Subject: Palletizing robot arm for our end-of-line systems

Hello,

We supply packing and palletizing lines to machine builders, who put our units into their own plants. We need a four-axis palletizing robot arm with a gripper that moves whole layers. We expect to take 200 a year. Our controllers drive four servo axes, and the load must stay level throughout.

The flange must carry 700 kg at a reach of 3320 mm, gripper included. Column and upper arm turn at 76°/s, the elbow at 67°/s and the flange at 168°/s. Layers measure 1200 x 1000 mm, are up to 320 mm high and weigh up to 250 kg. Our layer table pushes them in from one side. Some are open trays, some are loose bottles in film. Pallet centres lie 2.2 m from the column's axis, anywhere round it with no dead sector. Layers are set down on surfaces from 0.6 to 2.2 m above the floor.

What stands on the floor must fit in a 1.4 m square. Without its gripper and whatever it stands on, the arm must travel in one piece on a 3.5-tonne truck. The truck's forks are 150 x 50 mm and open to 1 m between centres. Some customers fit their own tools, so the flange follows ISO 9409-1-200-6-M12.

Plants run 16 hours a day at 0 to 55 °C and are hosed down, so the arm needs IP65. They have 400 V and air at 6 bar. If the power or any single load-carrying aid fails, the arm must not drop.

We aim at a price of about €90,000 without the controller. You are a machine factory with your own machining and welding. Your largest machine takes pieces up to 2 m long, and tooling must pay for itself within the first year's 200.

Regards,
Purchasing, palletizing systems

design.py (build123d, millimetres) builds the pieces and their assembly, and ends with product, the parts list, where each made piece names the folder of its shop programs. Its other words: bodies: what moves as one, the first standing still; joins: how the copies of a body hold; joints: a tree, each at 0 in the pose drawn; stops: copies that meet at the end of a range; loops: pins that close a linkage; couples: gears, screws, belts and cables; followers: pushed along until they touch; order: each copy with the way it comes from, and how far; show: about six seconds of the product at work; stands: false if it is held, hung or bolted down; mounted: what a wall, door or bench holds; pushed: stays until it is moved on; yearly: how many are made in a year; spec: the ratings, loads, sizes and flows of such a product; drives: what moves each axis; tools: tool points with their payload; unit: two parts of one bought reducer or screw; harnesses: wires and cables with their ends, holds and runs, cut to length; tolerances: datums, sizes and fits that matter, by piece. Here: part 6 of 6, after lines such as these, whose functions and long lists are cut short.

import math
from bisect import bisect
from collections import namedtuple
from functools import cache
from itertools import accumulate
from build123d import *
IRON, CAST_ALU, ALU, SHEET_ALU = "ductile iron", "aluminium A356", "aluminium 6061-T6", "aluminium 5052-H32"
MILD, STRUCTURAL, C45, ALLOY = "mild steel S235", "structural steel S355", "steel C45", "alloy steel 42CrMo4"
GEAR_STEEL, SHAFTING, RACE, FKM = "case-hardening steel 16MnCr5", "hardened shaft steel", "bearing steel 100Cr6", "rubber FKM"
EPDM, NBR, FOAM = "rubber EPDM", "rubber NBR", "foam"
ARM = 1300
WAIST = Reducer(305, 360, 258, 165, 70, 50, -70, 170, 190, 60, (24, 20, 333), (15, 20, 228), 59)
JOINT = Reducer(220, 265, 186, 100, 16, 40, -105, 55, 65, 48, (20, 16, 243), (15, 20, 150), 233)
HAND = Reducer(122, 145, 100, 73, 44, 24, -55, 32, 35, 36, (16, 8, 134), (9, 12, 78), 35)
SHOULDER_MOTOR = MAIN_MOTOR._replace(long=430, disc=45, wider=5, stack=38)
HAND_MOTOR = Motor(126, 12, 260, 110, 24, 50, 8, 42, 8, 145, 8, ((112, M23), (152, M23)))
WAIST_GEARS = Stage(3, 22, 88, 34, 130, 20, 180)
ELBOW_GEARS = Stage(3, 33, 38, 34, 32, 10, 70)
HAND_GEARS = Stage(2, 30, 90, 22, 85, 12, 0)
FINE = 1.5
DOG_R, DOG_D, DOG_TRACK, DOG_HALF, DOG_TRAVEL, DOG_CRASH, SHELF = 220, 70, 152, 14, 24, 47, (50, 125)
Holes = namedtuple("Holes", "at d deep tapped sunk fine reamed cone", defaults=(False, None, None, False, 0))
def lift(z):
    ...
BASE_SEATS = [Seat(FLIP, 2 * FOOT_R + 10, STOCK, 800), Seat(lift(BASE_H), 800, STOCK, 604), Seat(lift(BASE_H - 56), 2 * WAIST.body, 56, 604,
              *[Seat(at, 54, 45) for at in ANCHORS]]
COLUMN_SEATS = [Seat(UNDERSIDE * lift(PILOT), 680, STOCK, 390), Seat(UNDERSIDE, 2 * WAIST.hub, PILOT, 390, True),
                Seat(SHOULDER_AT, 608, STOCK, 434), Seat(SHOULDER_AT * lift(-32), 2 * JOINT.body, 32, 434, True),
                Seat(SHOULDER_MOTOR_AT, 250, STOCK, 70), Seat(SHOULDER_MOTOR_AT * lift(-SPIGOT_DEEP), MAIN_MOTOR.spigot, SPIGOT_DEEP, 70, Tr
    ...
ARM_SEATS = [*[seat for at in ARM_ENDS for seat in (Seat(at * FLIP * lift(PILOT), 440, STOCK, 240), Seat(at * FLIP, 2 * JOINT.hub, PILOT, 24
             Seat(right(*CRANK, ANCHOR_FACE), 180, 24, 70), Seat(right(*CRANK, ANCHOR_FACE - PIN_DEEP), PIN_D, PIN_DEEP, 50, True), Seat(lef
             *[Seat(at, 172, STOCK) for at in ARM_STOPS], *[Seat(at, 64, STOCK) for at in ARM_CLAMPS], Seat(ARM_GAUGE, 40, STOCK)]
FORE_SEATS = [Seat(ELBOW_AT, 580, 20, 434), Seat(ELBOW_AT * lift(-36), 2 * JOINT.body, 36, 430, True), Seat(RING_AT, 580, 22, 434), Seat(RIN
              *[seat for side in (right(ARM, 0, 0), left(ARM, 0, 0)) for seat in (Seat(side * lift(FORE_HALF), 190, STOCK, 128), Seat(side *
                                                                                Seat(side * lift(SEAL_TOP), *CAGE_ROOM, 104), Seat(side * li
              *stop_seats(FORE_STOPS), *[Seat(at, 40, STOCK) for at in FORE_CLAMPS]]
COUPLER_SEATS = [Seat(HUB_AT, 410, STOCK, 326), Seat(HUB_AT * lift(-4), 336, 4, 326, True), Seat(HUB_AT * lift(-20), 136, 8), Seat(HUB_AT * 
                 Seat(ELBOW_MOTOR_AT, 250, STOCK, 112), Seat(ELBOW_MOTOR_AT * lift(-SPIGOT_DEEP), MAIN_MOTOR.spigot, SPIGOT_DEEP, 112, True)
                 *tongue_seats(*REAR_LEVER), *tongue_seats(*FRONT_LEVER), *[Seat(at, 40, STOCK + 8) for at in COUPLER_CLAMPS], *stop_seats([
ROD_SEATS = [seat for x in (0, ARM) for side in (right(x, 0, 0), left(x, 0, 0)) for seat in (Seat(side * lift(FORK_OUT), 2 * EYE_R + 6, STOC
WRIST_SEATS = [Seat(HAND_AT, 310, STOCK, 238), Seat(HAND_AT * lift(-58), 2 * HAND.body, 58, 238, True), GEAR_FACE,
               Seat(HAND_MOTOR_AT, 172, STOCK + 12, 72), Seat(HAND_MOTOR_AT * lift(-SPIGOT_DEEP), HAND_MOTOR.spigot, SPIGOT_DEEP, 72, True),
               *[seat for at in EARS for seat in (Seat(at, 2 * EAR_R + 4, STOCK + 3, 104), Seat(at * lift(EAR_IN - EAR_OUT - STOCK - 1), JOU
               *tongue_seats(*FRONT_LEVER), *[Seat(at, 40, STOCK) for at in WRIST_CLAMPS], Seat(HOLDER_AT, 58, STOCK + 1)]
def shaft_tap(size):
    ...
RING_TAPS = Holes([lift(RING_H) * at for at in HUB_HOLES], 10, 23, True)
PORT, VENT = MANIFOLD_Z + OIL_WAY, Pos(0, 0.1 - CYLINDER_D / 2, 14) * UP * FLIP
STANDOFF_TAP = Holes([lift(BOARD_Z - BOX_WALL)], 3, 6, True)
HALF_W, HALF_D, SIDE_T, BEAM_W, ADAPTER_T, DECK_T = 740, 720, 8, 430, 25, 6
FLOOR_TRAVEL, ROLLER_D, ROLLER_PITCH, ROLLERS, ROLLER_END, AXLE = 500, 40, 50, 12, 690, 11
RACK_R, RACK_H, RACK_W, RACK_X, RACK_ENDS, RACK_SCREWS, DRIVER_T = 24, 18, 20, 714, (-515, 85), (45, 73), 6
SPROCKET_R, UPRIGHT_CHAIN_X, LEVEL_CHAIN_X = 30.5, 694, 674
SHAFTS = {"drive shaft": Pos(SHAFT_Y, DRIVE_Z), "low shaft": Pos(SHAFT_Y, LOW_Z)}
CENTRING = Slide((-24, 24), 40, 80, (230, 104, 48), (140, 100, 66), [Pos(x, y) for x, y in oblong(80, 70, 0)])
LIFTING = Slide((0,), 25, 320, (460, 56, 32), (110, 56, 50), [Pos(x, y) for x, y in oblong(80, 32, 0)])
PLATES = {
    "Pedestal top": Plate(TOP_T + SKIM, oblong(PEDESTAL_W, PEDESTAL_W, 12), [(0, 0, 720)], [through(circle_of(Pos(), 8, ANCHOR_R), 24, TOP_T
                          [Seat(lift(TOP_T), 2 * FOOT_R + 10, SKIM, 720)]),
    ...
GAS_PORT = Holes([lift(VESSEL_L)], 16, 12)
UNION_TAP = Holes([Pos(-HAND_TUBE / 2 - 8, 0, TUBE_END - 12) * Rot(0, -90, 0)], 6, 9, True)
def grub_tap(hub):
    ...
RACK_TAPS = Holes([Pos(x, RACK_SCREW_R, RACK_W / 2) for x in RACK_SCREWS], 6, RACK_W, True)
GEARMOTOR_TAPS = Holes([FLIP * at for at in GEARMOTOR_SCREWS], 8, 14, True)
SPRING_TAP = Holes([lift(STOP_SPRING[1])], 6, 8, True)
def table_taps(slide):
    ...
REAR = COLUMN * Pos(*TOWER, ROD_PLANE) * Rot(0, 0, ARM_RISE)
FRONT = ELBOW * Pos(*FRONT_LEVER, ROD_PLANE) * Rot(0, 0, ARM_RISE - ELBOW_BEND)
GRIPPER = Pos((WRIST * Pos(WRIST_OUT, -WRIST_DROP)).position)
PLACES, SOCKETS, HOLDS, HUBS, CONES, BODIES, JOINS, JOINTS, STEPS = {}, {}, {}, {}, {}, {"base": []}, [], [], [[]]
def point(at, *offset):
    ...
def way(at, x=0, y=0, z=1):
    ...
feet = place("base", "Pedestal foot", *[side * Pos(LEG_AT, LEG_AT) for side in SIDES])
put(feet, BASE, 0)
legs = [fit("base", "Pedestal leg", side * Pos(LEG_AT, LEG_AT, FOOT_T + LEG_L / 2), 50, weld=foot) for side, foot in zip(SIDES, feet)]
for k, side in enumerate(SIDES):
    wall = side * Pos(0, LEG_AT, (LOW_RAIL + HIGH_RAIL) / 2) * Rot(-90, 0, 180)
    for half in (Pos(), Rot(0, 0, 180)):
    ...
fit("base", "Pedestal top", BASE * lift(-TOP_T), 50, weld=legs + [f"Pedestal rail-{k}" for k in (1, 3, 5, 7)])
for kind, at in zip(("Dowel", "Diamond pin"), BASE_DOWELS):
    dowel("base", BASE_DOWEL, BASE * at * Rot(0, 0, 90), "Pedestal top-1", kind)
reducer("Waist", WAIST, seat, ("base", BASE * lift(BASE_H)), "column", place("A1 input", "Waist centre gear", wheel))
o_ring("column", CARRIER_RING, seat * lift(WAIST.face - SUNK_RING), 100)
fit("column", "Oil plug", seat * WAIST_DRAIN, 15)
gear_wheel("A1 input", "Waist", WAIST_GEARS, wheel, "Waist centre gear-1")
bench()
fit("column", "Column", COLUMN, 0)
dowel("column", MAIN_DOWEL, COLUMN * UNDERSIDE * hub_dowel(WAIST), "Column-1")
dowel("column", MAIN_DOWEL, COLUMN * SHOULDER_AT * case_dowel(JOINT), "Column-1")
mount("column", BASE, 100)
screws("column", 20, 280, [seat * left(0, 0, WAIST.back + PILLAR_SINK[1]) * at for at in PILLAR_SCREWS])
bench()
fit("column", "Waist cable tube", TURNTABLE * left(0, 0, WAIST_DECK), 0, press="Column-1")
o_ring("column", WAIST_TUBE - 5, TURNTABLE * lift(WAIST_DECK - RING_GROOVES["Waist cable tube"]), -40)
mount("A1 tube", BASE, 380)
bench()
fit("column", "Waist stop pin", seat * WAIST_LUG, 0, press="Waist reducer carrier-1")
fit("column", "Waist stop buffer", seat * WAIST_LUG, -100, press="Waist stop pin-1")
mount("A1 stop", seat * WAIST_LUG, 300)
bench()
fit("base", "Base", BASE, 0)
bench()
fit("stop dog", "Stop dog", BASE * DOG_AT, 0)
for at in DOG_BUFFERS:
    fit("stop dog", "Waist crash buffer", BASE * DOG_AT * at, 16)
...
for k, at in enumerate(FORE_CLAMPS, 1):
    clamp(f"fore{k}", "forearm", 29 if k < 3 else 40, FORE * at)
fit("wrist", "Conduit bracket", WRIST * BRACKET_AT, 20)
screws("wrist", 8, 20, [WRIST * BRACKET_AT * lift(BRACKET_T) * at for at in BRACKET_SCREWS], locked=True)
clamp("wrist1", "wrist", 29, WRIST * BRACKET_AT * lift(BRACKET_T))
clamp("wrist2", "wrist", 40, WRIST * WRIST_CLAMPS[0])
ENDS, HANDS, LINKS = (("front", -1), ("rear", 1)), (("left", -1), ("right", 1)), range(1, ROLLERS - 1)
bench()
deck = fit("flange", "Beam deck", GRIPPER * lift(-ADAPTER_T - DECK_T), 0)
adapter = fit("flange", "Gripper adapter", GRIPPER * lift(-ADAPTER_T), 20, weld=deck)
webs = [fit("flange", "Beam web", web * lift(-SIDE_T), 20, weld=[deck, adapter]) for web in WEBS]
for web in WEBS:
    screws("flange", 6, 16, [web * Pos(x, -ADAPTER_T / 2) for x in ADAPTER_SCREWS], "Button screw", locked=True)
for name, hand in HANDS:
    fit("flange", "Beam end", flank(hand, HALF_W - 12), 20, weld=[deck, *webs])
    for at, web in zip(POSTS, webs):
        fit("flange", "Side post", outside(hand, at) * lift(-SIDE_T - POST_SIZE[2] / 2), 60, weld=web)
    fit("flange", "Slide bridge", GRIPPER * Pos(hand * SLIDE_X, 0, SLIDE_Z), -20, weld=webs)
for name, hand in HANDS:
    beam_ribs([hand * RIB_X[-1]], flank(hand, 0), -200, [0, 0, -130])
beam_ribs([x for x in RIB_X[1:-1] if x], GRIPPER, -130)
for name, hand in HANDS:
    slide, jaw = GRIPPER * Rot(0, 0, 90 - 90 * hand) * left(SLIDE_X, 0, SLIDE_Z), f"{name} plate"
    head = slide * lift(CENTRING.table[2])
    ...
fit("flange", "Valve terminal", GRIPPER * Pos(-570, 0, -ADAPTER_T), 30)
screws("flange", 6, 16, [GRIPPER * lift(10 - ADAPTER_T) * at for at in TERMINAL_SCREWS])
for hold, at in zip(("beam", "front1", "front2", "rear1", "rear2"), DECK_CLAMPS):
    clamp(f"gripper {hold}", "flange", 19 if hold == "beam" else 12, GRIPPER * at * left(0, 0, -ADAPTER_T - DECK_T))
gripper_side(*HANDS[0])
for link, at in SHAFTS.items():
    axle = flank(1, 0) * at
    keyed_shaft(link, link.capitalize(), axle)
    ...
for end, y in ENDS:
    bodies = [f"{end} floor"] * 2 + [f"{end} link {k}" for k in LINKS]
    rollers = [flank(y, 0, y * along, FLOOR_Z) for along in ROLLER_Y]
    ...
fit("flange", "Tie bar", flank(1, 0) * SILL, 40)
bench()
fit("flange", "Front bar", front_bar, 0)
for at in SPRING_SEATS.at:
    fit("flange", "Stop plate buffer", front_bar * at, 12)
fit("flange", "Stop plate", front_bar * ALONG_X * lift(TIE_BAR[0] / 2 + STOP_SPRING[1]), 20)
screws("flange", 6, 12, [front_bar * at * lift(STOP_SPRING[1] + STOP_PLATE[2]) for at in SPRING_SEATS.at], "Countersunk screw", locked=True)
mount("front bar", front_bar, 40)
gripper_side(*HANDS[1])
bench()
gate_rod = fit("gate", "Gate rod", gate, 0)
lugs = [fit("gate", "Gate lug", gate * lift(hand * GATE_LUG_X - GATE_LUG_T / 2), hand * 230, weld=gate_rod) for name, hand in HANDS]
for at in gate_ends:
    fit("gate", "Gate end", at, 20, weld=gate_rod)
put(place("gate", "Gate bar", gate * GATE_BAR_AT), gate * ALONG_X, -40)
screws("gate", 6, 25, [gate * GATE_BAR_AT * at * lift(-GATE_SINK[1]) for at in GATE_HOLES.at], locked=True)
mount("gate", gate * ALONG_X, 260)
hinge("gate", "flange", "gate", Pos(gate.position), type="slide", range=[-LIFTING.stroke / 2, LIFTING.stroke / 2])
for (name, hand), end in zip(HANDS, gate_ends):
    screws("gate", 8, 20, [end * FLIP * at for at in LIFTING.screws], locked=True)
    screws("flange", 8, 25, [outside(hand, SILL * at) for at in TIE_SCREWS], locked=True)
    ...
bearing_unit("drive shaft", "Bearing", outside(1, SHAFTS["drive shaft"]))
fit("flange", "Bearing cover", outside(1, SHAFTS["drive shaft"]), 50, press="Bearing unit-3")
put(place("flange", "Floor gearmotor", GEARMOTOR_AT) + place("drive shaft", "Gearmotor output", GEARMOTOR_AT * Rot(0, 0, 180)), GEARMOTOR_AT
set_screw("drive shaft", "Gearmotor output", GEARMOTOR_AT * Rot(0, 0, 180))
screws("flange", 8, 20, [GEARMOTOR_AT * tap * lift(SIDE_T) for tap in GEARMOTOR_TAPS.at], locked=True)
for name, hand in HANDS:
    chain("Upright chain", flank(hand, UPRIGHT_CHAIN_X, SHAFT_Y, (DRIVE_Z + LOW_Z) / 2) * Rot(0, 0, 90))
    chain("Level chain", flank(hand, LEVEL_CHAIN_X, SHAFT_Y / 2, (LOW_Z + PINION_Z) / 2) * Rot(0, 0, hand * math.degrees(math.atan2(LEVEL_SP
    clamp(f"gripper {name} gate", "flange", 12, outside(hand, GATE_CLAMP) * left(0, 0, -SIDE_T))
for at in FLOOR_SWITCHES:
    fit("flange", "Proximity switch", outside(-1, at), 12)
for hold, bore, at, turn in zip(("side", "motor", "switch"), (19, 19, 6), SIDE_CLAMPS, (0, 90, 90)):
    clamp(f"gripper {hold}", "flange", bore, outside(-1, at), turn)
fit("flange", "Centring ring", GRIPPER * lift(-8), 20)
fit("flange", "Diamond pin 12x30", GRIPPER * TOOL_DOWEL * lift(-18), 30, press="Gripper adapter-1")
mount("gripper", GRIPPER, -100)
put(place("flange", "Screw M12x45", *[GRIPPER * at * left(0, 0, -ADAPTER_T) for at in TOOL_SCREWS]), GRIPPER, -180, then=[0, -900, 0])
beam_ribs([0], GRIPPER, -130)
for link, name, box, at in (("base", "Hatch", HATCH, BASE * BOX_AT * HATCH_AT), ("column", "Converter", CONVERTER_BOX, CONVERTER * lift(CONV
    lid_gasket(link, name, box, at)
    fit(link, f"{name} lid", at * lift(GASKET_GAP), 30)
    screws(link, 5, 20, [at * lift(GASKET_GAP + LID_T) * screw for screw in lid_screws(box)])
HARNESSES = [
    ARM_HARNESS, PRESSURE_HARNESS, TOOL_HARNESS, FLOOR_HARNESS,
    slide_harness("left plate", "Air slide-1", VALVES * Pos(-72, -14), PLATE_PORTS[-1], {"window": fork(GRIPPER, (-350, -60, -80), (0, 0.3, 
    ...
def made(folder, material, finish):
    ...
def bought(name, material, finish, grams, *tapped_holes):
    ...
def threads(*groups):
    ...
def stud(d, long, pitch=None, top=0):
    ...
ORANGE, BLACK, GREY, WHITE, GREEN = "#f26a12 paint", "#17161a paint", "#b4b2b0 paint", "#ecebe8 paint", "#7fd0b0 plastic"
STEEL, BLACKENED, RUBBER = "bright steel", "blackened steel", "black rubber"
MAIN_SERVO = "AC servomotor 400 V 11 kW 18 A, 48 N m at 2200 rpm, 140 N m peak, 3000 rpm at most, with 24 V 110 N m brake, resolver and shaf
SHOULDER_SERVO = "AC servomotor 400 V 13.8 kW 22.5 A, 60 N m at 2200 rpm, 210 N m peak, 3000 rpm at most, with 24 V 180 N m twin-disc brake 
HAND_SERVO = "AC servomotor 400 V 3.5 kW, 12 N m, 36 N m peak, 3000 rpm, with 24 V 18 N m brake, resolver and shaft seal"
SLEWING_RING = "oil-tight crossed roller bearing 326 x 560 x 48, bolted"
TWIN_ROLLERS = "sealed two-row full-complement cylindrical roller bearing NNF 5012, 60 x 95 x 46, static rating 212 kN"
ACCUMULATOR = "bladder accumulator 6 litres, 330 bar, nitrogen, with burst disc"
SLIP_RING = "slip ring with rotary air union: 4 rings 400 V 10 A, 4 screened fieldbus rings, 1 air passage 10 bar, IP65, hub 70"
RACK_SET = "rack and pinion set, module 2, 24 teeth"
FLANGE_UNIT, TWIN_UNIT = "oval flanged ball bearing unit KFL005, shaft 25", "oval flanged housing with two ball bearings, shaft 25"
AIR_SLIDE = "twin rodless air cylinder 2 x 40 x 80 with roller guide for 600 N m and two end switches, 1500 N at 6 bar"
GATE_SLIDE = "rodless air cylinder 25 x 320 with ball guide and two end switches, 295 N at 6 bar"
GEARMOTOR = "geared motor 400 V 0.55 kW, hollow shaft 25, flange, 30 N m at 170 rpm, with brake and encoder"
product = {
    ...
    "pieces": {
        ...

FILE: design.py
        "Main motor power socket": bought(MAIN_SERVO, "zinc", "nickel", 330),
        "Shoulder motor housing": bought(SHOULDER_SERVO, CAST_ALU, BLACK, 12600),
        "Shoulder motor stator": bought(SHOULDER_SERVO, "electrical steel M270-35A", "copper", 21400),
        "Shoulder motor rotor": bought(SHOULDER_SERVO, ALLOY, STEEL, 12500, *threads(shaft_tap(SHOULDER_MOTOR))),
        "Shoulder motor brake": bought(SHOULDER_SERVO, C45, BLACKENED, 7700),
        "Shoulder motor resolver": bought(SHOULDER_SERVO, ALU, "aluminium", 560),
        "Shoulder motor bearing": bought(SHOULDER_SERVO, RACE, STEEL, 350),
        "Shoulder motor resolver socket": bought(SHOULDER_SERVO, "zinc", "nickel", 120),
        "Shoulder motor power socket": bought(SHOULDER_SERVO, "zinc", "nickel", 330),
        "Wrist motor housing": bought(HAND_SERVO, CAST_ALU, BLACK, 3600),
        "Wrist motor stator": bought(HAND_SERVO, "electrical steel M270-35A", "copper", 4400),
        "Wrist motor rotor": bought(HAND_SERVO, ALLOY, STEEL, 3700, *threads(shaft_tap(HAND_MOTOR))),
        "Wrist motor brake": bought(HAND_SERVO, C45, BLACKENED, 1100),
        "Wrist motor resolver": bought(HAND_SERVO, ALU, "aluminium", 160),
        "Wrist motor bearing": bought(HAND_SERVO, RACE, STEEL, 210),
        "Wrist motor shaft seal": bought(HAND_SERVO, FKM, RUBBER, 12),
        "Wrist motor key": bought("parallel key DIN 6885 A 8 x 7 x 40", C45, STEEL, 17),
        "Wrist motor resolver socket": bought(HAND_SERVO, "zinc", "nickel", 120),
        "Wrist motor power socket": bought(HAND_SERVO, "zinc", "nickel", 120),
        "Coupler bearing seal": bought(SLEWING_RING, FKM, RUBBER, 180),
        "Coupler bearing outer ring": bought(SLEWING_RING, RACE, ORANGE, 37000),
        "Coupler bearing inner ring": bought(SLEWING_RING, RACE, BLACKENED, 16000, *threads(RING_TAPS)),
        "Rod bearing cup": bought("taper roller bearing 30208, 40 x 80 x 19.75", RACE, STEEL, 150),
        "Rod bearing cone": bought("taper roller bearing 30208, 40 x 80 x 19.75", RACE, STEEL, 250),
        "Wrist bearing cup": bought("taper roller bearing 32920, 100 x 140 x 25", RACE, STEEL, 320),
        "Wrist bearing cone": bought("taper roller bearing 32920, 100 x 140 x 25", RACE, STEEL, 730),
        "Pilot bearing outer ring": bought("ball bearing 6205, 25 x 52 x 15", RACE, STEEL, 71),
        "Pilot bearing inner ring": bought("ball bearing 6205, 25 x 52 x 15", RACE, STEEL, 120),
        "Eye bearing outer ring": bought("sealed spherical roller bearing 22312, 60 x 130 x 46", RACE, STEEL, 1400),
        "Eye bearing inner ring": bought("sealed spherical roller bearing 22312, 60 x 130 x 46", RACE, STEEL, 2300),
        "Anchor bearing outer ring": bought(TWIN_ROLLERS, RACE, STEEL, 520),
        "Anchor bearing inner ring": bought(TWIN_ROLLERS, RACE, STEEL, 730),
        "Rod seal": bought("rotary shaft seal 50 x 80 x 8, FKM", FKM, RUBBER, 31),
        "Wrist seal": bought("rotary shaft seal 110 x 140 x 12, FKM", FKM, RUBBER, 90),
        "Wrist inner seal": bought("rotary shaft seal 100 x 120 x 10, FKM", FKM, RUBBER, 50),
        "Grease nipple": bought("grease nipple DIN 71412 A M6", MILD, "zinc steel", 3, stud(6, 6)),
        "Input seal": bought("rotary shaft seal 55 x 80 x 10, FKM", FKM, RUBBER, 36),
        "Tube seal": bought("rotary shaft seal 70 x 90 x 10, FKM", FKM, RUBBER, 38),
        "Piston seal": bought("piston seal 100 x 88 x 12, 400 bar", NBR, RUBBER, 49),
        "Piston rod seal": bought("rod seal 55 x 65 x 12, 400 bar", NBR, RUBBER, 26),
        "O-ring 50x3": bought("O-ring 50 x 3, NBR", NBR, RUBBER, 1),
        "O-ring 65x3": bought("O-ring 65 x 3, NBR", NBR, RUBBER, 2),
        "O-ring 95x3": bought("O-ring 95 x 3, NBR", NBR, RUBBER, 3),
        "O-ring 111x2": bought("O-ring 111 x 2, NBR", NBR, RUBBER, 1),
        "O-ring 181x2": bought("O-ring 181 x 2, NBR", NBR, RUBBER, 2),
        "O-ring 239x3": bought("O-ring 239 x 3, NBR", NBR, RUBBER, 7),
        "O-ring 338x3": bought("O-ring 338 x 3, NBR", NBR, RUBBER, 10),
        "O-ring 411x3": bought("O-ring 411 x 3, NBR", NBR, RUBBER, 12),
        "O-ring 435x3": bought("O-ring 435 x 3, NBR", NBR, RUBBER, 12),
        "O-ring 455x3": bought("O-ring 455 x 3, NBR", NBR, RUBBER, 13),
        "O-ring 605x3": bought("O-ring 605 x 3, NBR", NBR, RUBBER, 17),
        "Back-up ring": bought("back-up ring 95.2 x 100 x 1.4, uncut, NBR 90 Shore, 400 bar", NBR, RUBBER, 1),
        "Piston rod wiper": bought("rod wiper 55 x 65 x 5, steel-cased", NBR, RUBBER, 10),
        "Bonded seal M6": bought("bonded seal M6, 6.7 x 11 x 1, nitrile", MILD, "zinc steel", 0.4),
        "Bonded seal M8": bought("bonded seal M8, 8.7 x 14 x 1, nitrile", MILD, "zinc steel", 0.7),
        "Bonded seal M12": bought("bonded seal M12, 12.7 x 18 x 1.5, nitrile", MILD, "zinc steel", 1.3),
        "Bonded seal M16": bought("bonded seal M16, 16.7 x 24 x 1.5, nitrile, 400 bar", MILD, "zinc steel", 2.3),
        "Bonded seal M27": bought("bonded seal M27, 27.7 x 36 x 2, nitrile, 400 bar", MILD, "zinc steel", 6),
        "Lid spacer": bought("spacer washer 5.3 x 10 x 2", "stainless steel 303", STEEL, 0.9),
        "Circlip 130": bought("shaft circlip DIN 471 130 x 4, groove 126", "spring steel", BLACKENED, 100),
        "Circlip 32": bought("shaft circlip DIN 471 32 x 1.5, groove 30.3", "spring steel", BLACKENED, 4),
        "Circlip 85": bought("shaft circlip DIN 471 85 x 3, groove 81.5", "spring steel", BLACKENED, 36),
        "Bore circlip 130": bought("bore circlip DIN 472 130 x 4, groove 134", "spring steel", BLACKENED, 82),
        "Bore circlip 95": bought("bore circlip DIN 472 95 x 3, groove 98.5", "spring steel", BLACKENED, 38),
        "Wrist bearing shim": bought("shim ring DIN 988 100 x 120, 1 thick or as the preload needs", MILD, STEEL, 27),
        "Waist stop buffer": bought("polyurethane buffer sleeve 80 x 60 x 41", "TPU", RUBBER, 110),
        "Breather": bought("sintered breather plug M8", "brass C360", "brass", 10, stud(8, 8)),
        "Box grommet": bought("split cable grommet 110, potted round its bundle", EPDM, RUBBER, 160),
        "Earth stud": bought("earth stud M8 with sealing collar", "stainless steel 303", STEEL, 28, stud(8, 18), stud(8, 14, top=22)),
        "Lock nut M8": {"bought": "ISO7040 M8"},
        "Lock nut M4": {"bought": "ISO10511 M4"},
        "Nut M6": {"bought": "ISO4032 M6"},
        "Washer M24": {"bought": "ISO7089 M24"},
        "Set screw M5x5, thread lock": {"bought": "ISO4026 M5x5"},
        "Set screw M6x8, thread lock": {"bought": "ISO4026 M6x8"},
        "Countersunk screw M16x35, thread lock": bought("countersunk socket screw M16 x 35, class 10.9", ALLOY, BLACKENED, 68, stud(16, 26, top=-9)),
        "Countersunk screw M6x12, thread lock": {"bought": "ISO10642 M6x12"},
        "Accumulator": bought(ACCUMULATOR, ALLOY, BLACK, 23000, stud(27, 20, 2), *threads(GAS_PORT)),
        "Gas valve cap": bought(ACCUMULATOR, "PP", "#b02030 plastic", 40, stud(16, 10)),
        "Pressure gauge": bought("pressure gauge 63, 0 to 315 bar, glycerine-filled, back entry M16x1.5", "stainless steel 304", STEEL, 210, stud(16, 12, FINE)),
        "Pressure switch": bought("pressure switch 400 bar, opens under 90 bar, M16x1.5 with its sealing ring, with a moulded-on lead", "stainless steel 304", STEEL, 140, stud(16, 12, FINE)),
        "Fill coupling": bought("hydraulic test and fill coupling M16x2 with check valve and cap, 630 bar, stud M16x1.5", C45, "zinc steel", 85, stud(16, 12, FINE)),
        "Saddle liner": bought("rubber clamp liner band 20 x 3", EPDM, RUBBER, 32),
        "Oil plug": bought("magnetic oil plug M16x1.5, with thread sealant", C45, ORANGE, 50, stud(16, 12, FINE)),
        "Drain plug": bought("socket pipe plug DIN 906 M10x1, with thread sealant", C45, BLACKENED, 4, stud(10, 8, 1)),
        "Long gauge cartridge": bought("zeroing gauge cartridge M16x1.5 with cap, sprung pin, reach 104", "stainless steel 303", STEEL, 140, stud(16, 12, FINE)),
        "Short gauge cartridge": bought("zeroing gauge cartridge M16x1.5 with cap, sprung pin, reach 38", "stainless steel 303", STEEL, 100, stud(16, 12, FINE)),
        "Slip ring stator": bought(SLIP_RING, ALU, BLACK, 1300),
        "Slip ring rotor": bought(SLIP_RING, ALU, "aluminium", 800, *threads(UNION_TAP)),
        "Waist crash buffer": bought("crash buffer 50 x 125, folding steel tube with polyurethane nose, 155 kN over 84 mm, stud M10", MILD, BLACKENED, 680, stud(10, 14)),
        "Shoulder crash buffer": bought("crash buffer 60 x 55, folding steel tube with polyurethane nose, 250 kN over 34 mm, stud M10", MILD, BLACKENED, 470, stud(10, 14)),
        "Elbow crash buffer": bought("crash buffer 50 x 50, folding steel tube with polyurethane nose, 130 kN over 30 mm, stud M10", MILD, BLACKENED, 300, stud(10, 14)),
        "Hose clamp 6": bought("two-screw pipe clamp 6, rubber-lined, stud M6", MILD, "zinc steel", 40, stud(6, 6)),
        "Hose clamp 12": bought("two-screw pipe clamp 12, rubber-lined, stud M6", MILD, "zinc steel", 48, stud(6, 6)),
        "Hose clamp 19": bought("two-screw pipe clamp 19, rubber-lined, stud M6", MILD, "zinc steel", 65, stud(6, 6)),
        "Hose clamp 23": bought("two-screw pipe clamp 23, rubber-lined, stud M8", MILD, "zinc steel", 80, stud(8, 8)),
        "Hose clamp 29": bought("two-screw pipe clamp 29, rubber-lined, stud M8", MILD, "zinc steel", 90, stud(8, 8)),
        "Hose clamp 30": bought("two-screw pipe clamp 30, rubber-lined, stud M8", MILD, "zinc steel", 180, stud(8, 8)),
        "Hose clamp 40": bought("two-screw pipe clamp 40, rubber-lined, stud M8", MILD, "zinc steel", 150, stud(8, 8)),
        "Cable gland": bought("EMC cable gland M16x1.5, cable 4.5 to 9, IP68", "brass C360", "nickel", 25, stud(16, 6, FINE)),
        "Board standoff": bought("hexagon standoff M3 x 15, male and female, with thread sealant", "brass C360", "brass", 3, stud(3, 5), *threads(STANDOFF_TAP)),
        "Motor inlet": bought("heavy-duty bulkhead connector, size 16 B, 24 poles and earth, 690 V 40 A, with its gasket", "aluminium A380", GREY, 320),
        "Round inlet": bought("M23 panel socket, keyed", "zinc", "nickel", 80, stud(20, 12, FINE)),
        "Air inlet": bought("push-in bulkhead fitting for 8 mm hose", "brass C360", "nickel", 60, stud(20, 12, FINE)),
        "Inlet nut": bought("hex lock nut M20x1.5", "brass C360", "nickel", 5, *threads(Holes([lift(3)], 20, 3, fine=FINE))),
        "Washer M12": bought("large washer ISO 7093 M12", MILD, STEEL, 22),
        "Washer M8": bought("large washer 8.4 x 30 x 2", MILD, STEEL, 10),
        "Dowel 4x20": {"bought": "ISO2338 4x20"},
        "Dowel 20x40": {"bought": "ISO2338 20x40"},
        "Diamond pin 4x20": bought("diamond locating pin 4 x 20, hardened, shank m6", GEAR_STEEL, STEEL, 2),
        "Diamond pin 8x20": bought("diamond locating pin 8 x 20, hardened, shank m6", GEAR_STEEL, STEEL, 6),
        "Diamond pin 12x30": bought("diamond locating pin 12 x 30, hardened, shank m6", GEAR_STEEL, STEEL, 21),
        "Diamond pin 20x40": bought("diamond locating pin 20 x 40, hardened, shank m6", GEAR_STEEL, STEEL, 79),
        "Shaft key": bought("parallel key DIN 6885 A 8 x 7 x 70", C45, STEEL, 30),
        "Drive shaft": made("drive_shaft", SHAFTING, "chrome"),
        "Low shaft": made("low_shaft", SHAFTING, "chrome"),
        "Pinion shaft": made("pinion_shaft", SHAFTING, "chrome"),
        "Sprocket": bought("sprocket 08B-1, 15 teeth, bore 25, keyway 8", C45, STEEL, 290, *threads(grub_tap("Sprocket"))),
        "Upright chain": bought("roller chain 08B-1, 82 pitches", ALLOY, BLACKENED, 720),
        "Level chain": bought("roller chain 08B-1, 122 pitches", ALLOY, BLACKENED, 1070),
        "Floor rack": bought(RACK_SET, C45, STEEL, 1500, *threads(RACK_TAPS)),
        "Rack pinion": bought(RACK_SET, C45, STEEL, 300, *threads(grub_tap("Rack pinion"))),
        "Roller": bought("conveyor roller 40 x 1.5 x 1362 on ball bearings, sprung hexagon axle 11", "stainless steel 304", STEEL, 3200),
        "Curtain link": bought("cranked-link hollow-pin conveyor chain, pitch 50, with flanged outboard rollers 28", ALLOY, "zinc steel", 140),
        "Hollow pin": bought("hollow chain pin 18 x 46, hexagon bore 11, with flanged outboard roller 28", ALLOY, "zinc steel", 108),
        "Bearing unit": bought(FLANGE_UNIT, "zinc", GREY, 220),
        "Bearing insert": bought(FLANGE_UNIT, RACE, STEEL, 110, *threads(grub_tap("Bearing insert"))),
        "Twin bearing unit": bought(TWIN_UNIT, ALU, GREY, 300),
        "Twin bearing insert": bought(TWIN_UNIT, RACE, STEEL, 330, *threads(grub_tap("Twin bearing insert"))),
        "Bearing cover": bought("push-on safety cover for an oval flanged bearing unit", "PP", "#b4b2b0 plastic", 50),
        "Floor gearmotor": bought(GEARMOTOR, CAST_ALU, "#5a626a paint", 13000, *threads(GEARMOTOR_TAPS)),
        "Gearmotor output": bought(GEARMOTOR, C45, STEEL, 2200, *threads(grub_tap("Gearmotor output"))),
        "Air slide": bought(AIR_SLIDE, ALU, "aluminium", 3200),
        "Air slide table": bought(AIR_SLIDE, ALU, "aluminium", 1600, *threads(table_taps(CENTRING))),
        "Gate slide": bought(GATE_SLIDE, ALU, "aluminium", 2600),
        "Gate slide table": bought(GATE_SLIDE, ALU, "aluminium", 600, *threads(table_taps(LIFTING))),
        "Proximity switch": bought("inductive proximity switch M12x1, 24 V, range 8, with lock nut and M12 socket", "brass C360", "nickel", 30, stud(12, SIDE_T + 2, 1)),
        "Stop plate buffer": bought("cellular polyurethane buffer 25 x 30, 14 N a mm over 15 mm, stud and socket M6", "TPU", RUBBER, 22, stud(6, 10), *threads(SPRING_TAP)),
        "Clamp lever": bought("adjustable clamp lever 80, stud M8 x 25", "zinc", BLACK, 120, stud(8, 25)),
        "Valve terminal": bought("fieldbus terminal 24 V with four 5/2 valves, ten switch inputs, an encoder input and a 400 V motor inverter with brake output", CAST_ALU, "#5a626a paint", 3200),
        "Bolt M20x55, thread lock": {"bought": "ISO4017 M20x55"},
        "Bolt M24x70": {"bought": "ISO4017 M24x70"},
        "Jack screw M6x50": {"bought": "ISO4017 M6x50"},
        "Button screw M5x30, thread lock": {"bought": "ISO7380 M5x30"},
        "Button screw M6x16, thread lock": {"bought": "ISO7380 M6x16"},
        "Screw M3x6": {"bought": "ISO4762 M3x6"},
        "Screw M4x20": {"bought": "ISO4762 M4x20"},
        "Screw M5x20": {"bought": "ISO4762 M5x20"},
        "Screw M6x12, thread lock": {"bought": "ISO4762 M6x12"},
        "Screw M6x16": {"bought": "ISO4762 M6x16"},
        "Screw M6x25, thread lock": {"bought": "ISO4762 M6x25"},
        "Screw M6x30, thread lock": {"bought": "ISO4762 M6x30"},
        "Screw M8x16, thread lock": {"bought": "ISO4762 M8x16"},
        "Screw M8x20": {"bought": "ISO4762 M8x20"},
        "Screw M8x20, thread lock": {"bought": "ISO4762 M8x20"},
        "Screw M8x25": {"bought": "ISO4762 M8x25"},
        "Screw M8x25, thread lock": {"bought": "ISO4762 M8x25"},
        "Screw M8x30": {"bought": "ISO4762 M8x30", "finish": ORANGE},
        "Screw M8x30, thread lock": {"bought": "ISO4762 M8x30"},
        "Screw M8x40": {"bought": "ISO4762 M8x40", "finish": ORANGE},
        "Screw M8x55, thread lock": {"bought": "ISO4762 M8x55"},
        "Screw M10x35": {"bought": "ISO4762 M10x35"},
        "Screw M10x60": {"bought": "ISO4762 M10x60", "finish": ORANGE},
        "Screw M12x20, thread lock": {"bought": "ISO4762 M12x20"},
        "Screw M12x25, thread lock": {"bought": "ISO4762 M12x25"},
        "Screw M12x30, thread lock": {"bought": "ISO4762 M12x30", "finish": ORANGE},
        "Screw M12x35": {"bought": "ISO4762 M12x35"},
        "Screw M12x45": {"bought": "ISO4762 M12x45"},
        "Screw M12x60": {"bought": "ISO4762 M12x60", "finish": ORANGE},
        "Screw M12x150, thread lock": {"bought": "ISO4762 M12x150"},
        "Screw M16x35, thread lock": {"bought": "ISO4762 M16x35"},
        "Screw M16x45, thread lock": {"bought": "ISO4762 M16x45"},
        "Screw M16x70": {"bought": "ISO4762 M16x70", "finish": ORANGE},
        "Screw M16x160": {"bought": "ISO4762 M16x160"},
        "Screw M20x50, thread lock": {"bought": "ISO4762 M20x50"},
        "Screw M20x80": {"bought": "ISO4762 M20x80"},
        "Screw M20x90": {"bought": "ISO4762 M20x90"},
        "Screw M20x280": {"bought": "ISO4762 M20x280"},
    },

    "bodies": BODIES,
    "joins": JOINS,
    "joints": JOINTS,
    "loops": [{"between": pair, "at": point(at), "axis": way(at)}
              for pair, at in ((["rear rod", "coupler"], REAR * Pos(ARM, 0)), (["front rod", "wrist"], FRONT * Pos(ARM, 0)), (["balancer rod", "upper arm"], rod_eye))],
    "couples": [
        {"follows": "A1 gear", "drive": "A1", "ratio": WAIST.ratio, "between": ["Waist centre gear-1", "Waist crankshaft-1"], "unit": True},
        {"follows": "A1 motor", "drive": "A1 gear", "ratio": -WAIST_GEARS.wheel / WAIST_GEARS.pinion, "between": ["Waist pinion-1", "Waist wheel-1"]},
        {"follows": "A2 motor", "drive": "A2", "ratio": -JOINT.ratio, "between": ["Shoulder input gear-1", "Arm crankshaft-1"], "unit": True},
        # A3's motor rides on the level coupler, which adds one turn of the input to every 233
        {"follows": "A3 gear", "drive": "A3", "ratio": JOINT.ratio, "between": ["Elbow input gear-1", "Arm crankshaft-4"], "unit": True},
        {"follows": "A3 motor", "drive": "A3 gear", "ratio": ELBOW_GEARS.wheel / ELBOW_GEARS.pinion, "between": ["Elbow pinion-1", "Elbow wheel-1"]},
        {"follows": "A4 gear", "drive": "A4", "ratio": HAND.ratio, "between": ["Wrist centre gear-1", "Wrist crankshaft-1"], "unit": True},
        {"follows": "A4 motor", "drive": "A4 gear", "ratio": HAND_GEARS.wheel / HAND_GEARS.pinion, "between": ["Wrist pinion-1", "Wrist wheel-1"]},
        {"follows": "left pinion", "drive": "front floor", "ratio": -math.degrees(1 / RACK_R), "between": ["Rack pinion-1", "Floor rack-1"], "unit": True},
        {"follows": "rear floor", "drive": "left pinion", "ratio": -math.radians(RACK_R), "between": ["Floor rack-2", "Rack pinion-1"], "unit": True},
        {"follows": "low shaft", "drive": "left pinion", "between": [HUBS["low shaft", -LEVEL_CHAIN_X], HUBS["left pinion", LEVEL_CHAIN_X]], "belt": "Level chain-1"},
        {"follows": "right pinion", "drive": "low shaft", "between": [HUBS["right pinion", LEVEL_CHAIN_X], HUBS["low shaft", LEVEL_CHAIN_X]], "belt": "Level chain-2"},
        {"follows": "drive shaft", "drive": "low shaft", "between": [HUBS[shaft, -UPRIGHT_CHAIN_X] for shaft in SHAFTS], "belt": "Upright chain-1"},
    ],
    "followers": [{"joint": "A1 dog", "between": ["Stop dog-1", "Waist stop buffer-1"], "pushed": True},
                  *[{"joint": f"{end} link {k}", "between": [BODIES[f"{end} link {k}"][0], f"Outer guide-{guide}"], "toward": -1} for guide, (end, y) in enumerate(ENDS, 1) for k in LINKS]],
    "stops": [
        *[{"joint": "A1 dog", "at": at, "between": [f"Waist crash buffer-{k}", "Base-1"]} for k, at in enumerate((-DOG_TRAVEL, DOG_TRAVEL), 1)],
        *[{"joint": f"{end} floor", "at": at, "between": [copy, f"Outer guide-{k}"]} for k, (end, y) in enumerate(ENDS, 1) for at, copy in ((0, f"Hollow pin-{2 * k - 1}"), (FLOOR_TRAVEL, f"Floor rack-{k}"))],
        *[{"joint": joint, "at": end * size.stroke / 2, "between": [f"{slide} table-{k}", f"{slide}-{k}"]}
          for joint, slide, k, size in (("left plate", "Air slide", 1, CENTRING), ("right plate", "Air slide", 2, CENTRING), ("gate", "Gate slide", 1, LIFTING)) for end in (-1, 1)],
    ],
    "drives": [
        {"joint": "A1", "by": ["Main motor stator-1", "Main motor rotor-1"], "rated": 9600, "peak": 28000, "speed": 76, "brake": True},
        # With 700 kg on the flange at full reach A2 carries 31000 N m; the counterbalance leaves 10000 of them to the motor, whose 60 and 210 N m go through 233:1 at 90%.
        # If the counterbalance fails, the motor's peak stops the arm, and the brake holds it with 41900.
        {"joint": "A2", "by": ["Shoulder motor stator-1", "Shoulder motor rotor-1"], "rated": 12500, "peak": 44000, "speed": 76, "brake": True},
        {"joint": "A3", "by": ["Main motor stator-2", "Main motor rotor-2"], "rated": 11400, "peak": 33000, "speed": 67, "brake": True, "with": "A2"},
        {"joint": "A4", "by": ["Wrist motor stator-1", "Wrist motor rotor-1"], "rated": 1100, "peak": 3200, "speed": 168, "brake": True},
        {"joint": "front floor", "by": ["Floor gearmotor-1", "Gearmotor output-1"], "rated": 1100, "peak": 2200, "speed": 420, "brake": True},
        *[{"joint": f"{name} plate", "by": [f"Air slide-{k}", f"Air slide table-{k}"], "rated": 1200, "peak": 1500, "speed": 200} for k, (name, hand) in enumerate(HANDS, 1)],
        {"joint": "gate", "by": ["Gate slide-1", "Gate slide table-1"], "rated": 480, "peak": 580, "speed": 500},  # both slides; without air the gate sinks shut
    ],
    # The rating is that of the bare flange: the gripper takes 420 kg of it, and leaves 280 for the layer
    "tools": [{"on": "Tool flange-1", "at": point(GRIPPER), "payload_kg": 700}],
    "tolerances": {piece: {"general": "ISO 2768-mK", "features": [{"at": point(seat.at, 0, 0, seat.high / 2), "d": seat.d, "size": "H7"} for seat in seats if seat.fits]}
                   for piece, seats in (("Base", BASE_SEATS), ("Column", COLUMN_SEATS), ("Upper arm", ARM_SEATS), ("Forearm", FORE_SEATS), ("Coupler", COUPLER_SEATS), ("Wrist housing", WRIST_SEATS),
                                        ("Rear rod", ROD_SEATS), ("Front rod", ROD_SEATS), *[(name, PLATES[name].seats) for name in ("Balancer eye", "Anchor eye", "Gripper adapter")])},
    "harnesses": HARNESSES,
    "order": STEPS[0],
    "show": [
        {"move": {"gate": LIFTING.stroke / 2, "left plate": -CENTRING.stroke / 2, "right plate": -CENTRING.stroke / 2}, "seconds": 0.5},
        {"move": {"gate": -LIFTING.stroke / 2, "left plate": CENTRING.stroke / 2, "right plate": CENTRING.stroke / 2}, "seconds": 1},
        {"move": {"A2": 50, "A3": 10}, "seconds": 1},
        {"move": {"A1": 100, "A4": 10}, "seconds": 1.5},
        {"move": {"A2": 10, "A3": -15, "A4": 100}, "seconds": 1},
        {"move": {"front floor": FLOOR_TRAVEL}, "seconds": 1.4},
        {"move": {"left plate": 0, "right plate": 0}, "seconds": 0.3},
        {"move": {"A2": 45, "A3": 5}, "seconds": 0.8},
        {"move": {"A1": 0, "A2": 0, "A3": 0, "A4": 0, "front floor": 0, "gate": 0}, "seconds": 1.5},
    ],
    "stands": False,
    "mounted": feet,
    "spec": {"grams": 3870000, "volts": 400, "ip": 65, "celsius": [0, 55], "ambient": 55,
             "flows": [{"of": "oil", "bar": 225, "in": point(barrel_at, 0, 40, PORT), "out": point(vessel, 0, 0, 60), "bore": 12}],
             "loads": [{"in": "Balancer barrel-1", "bar": 250}]},
}
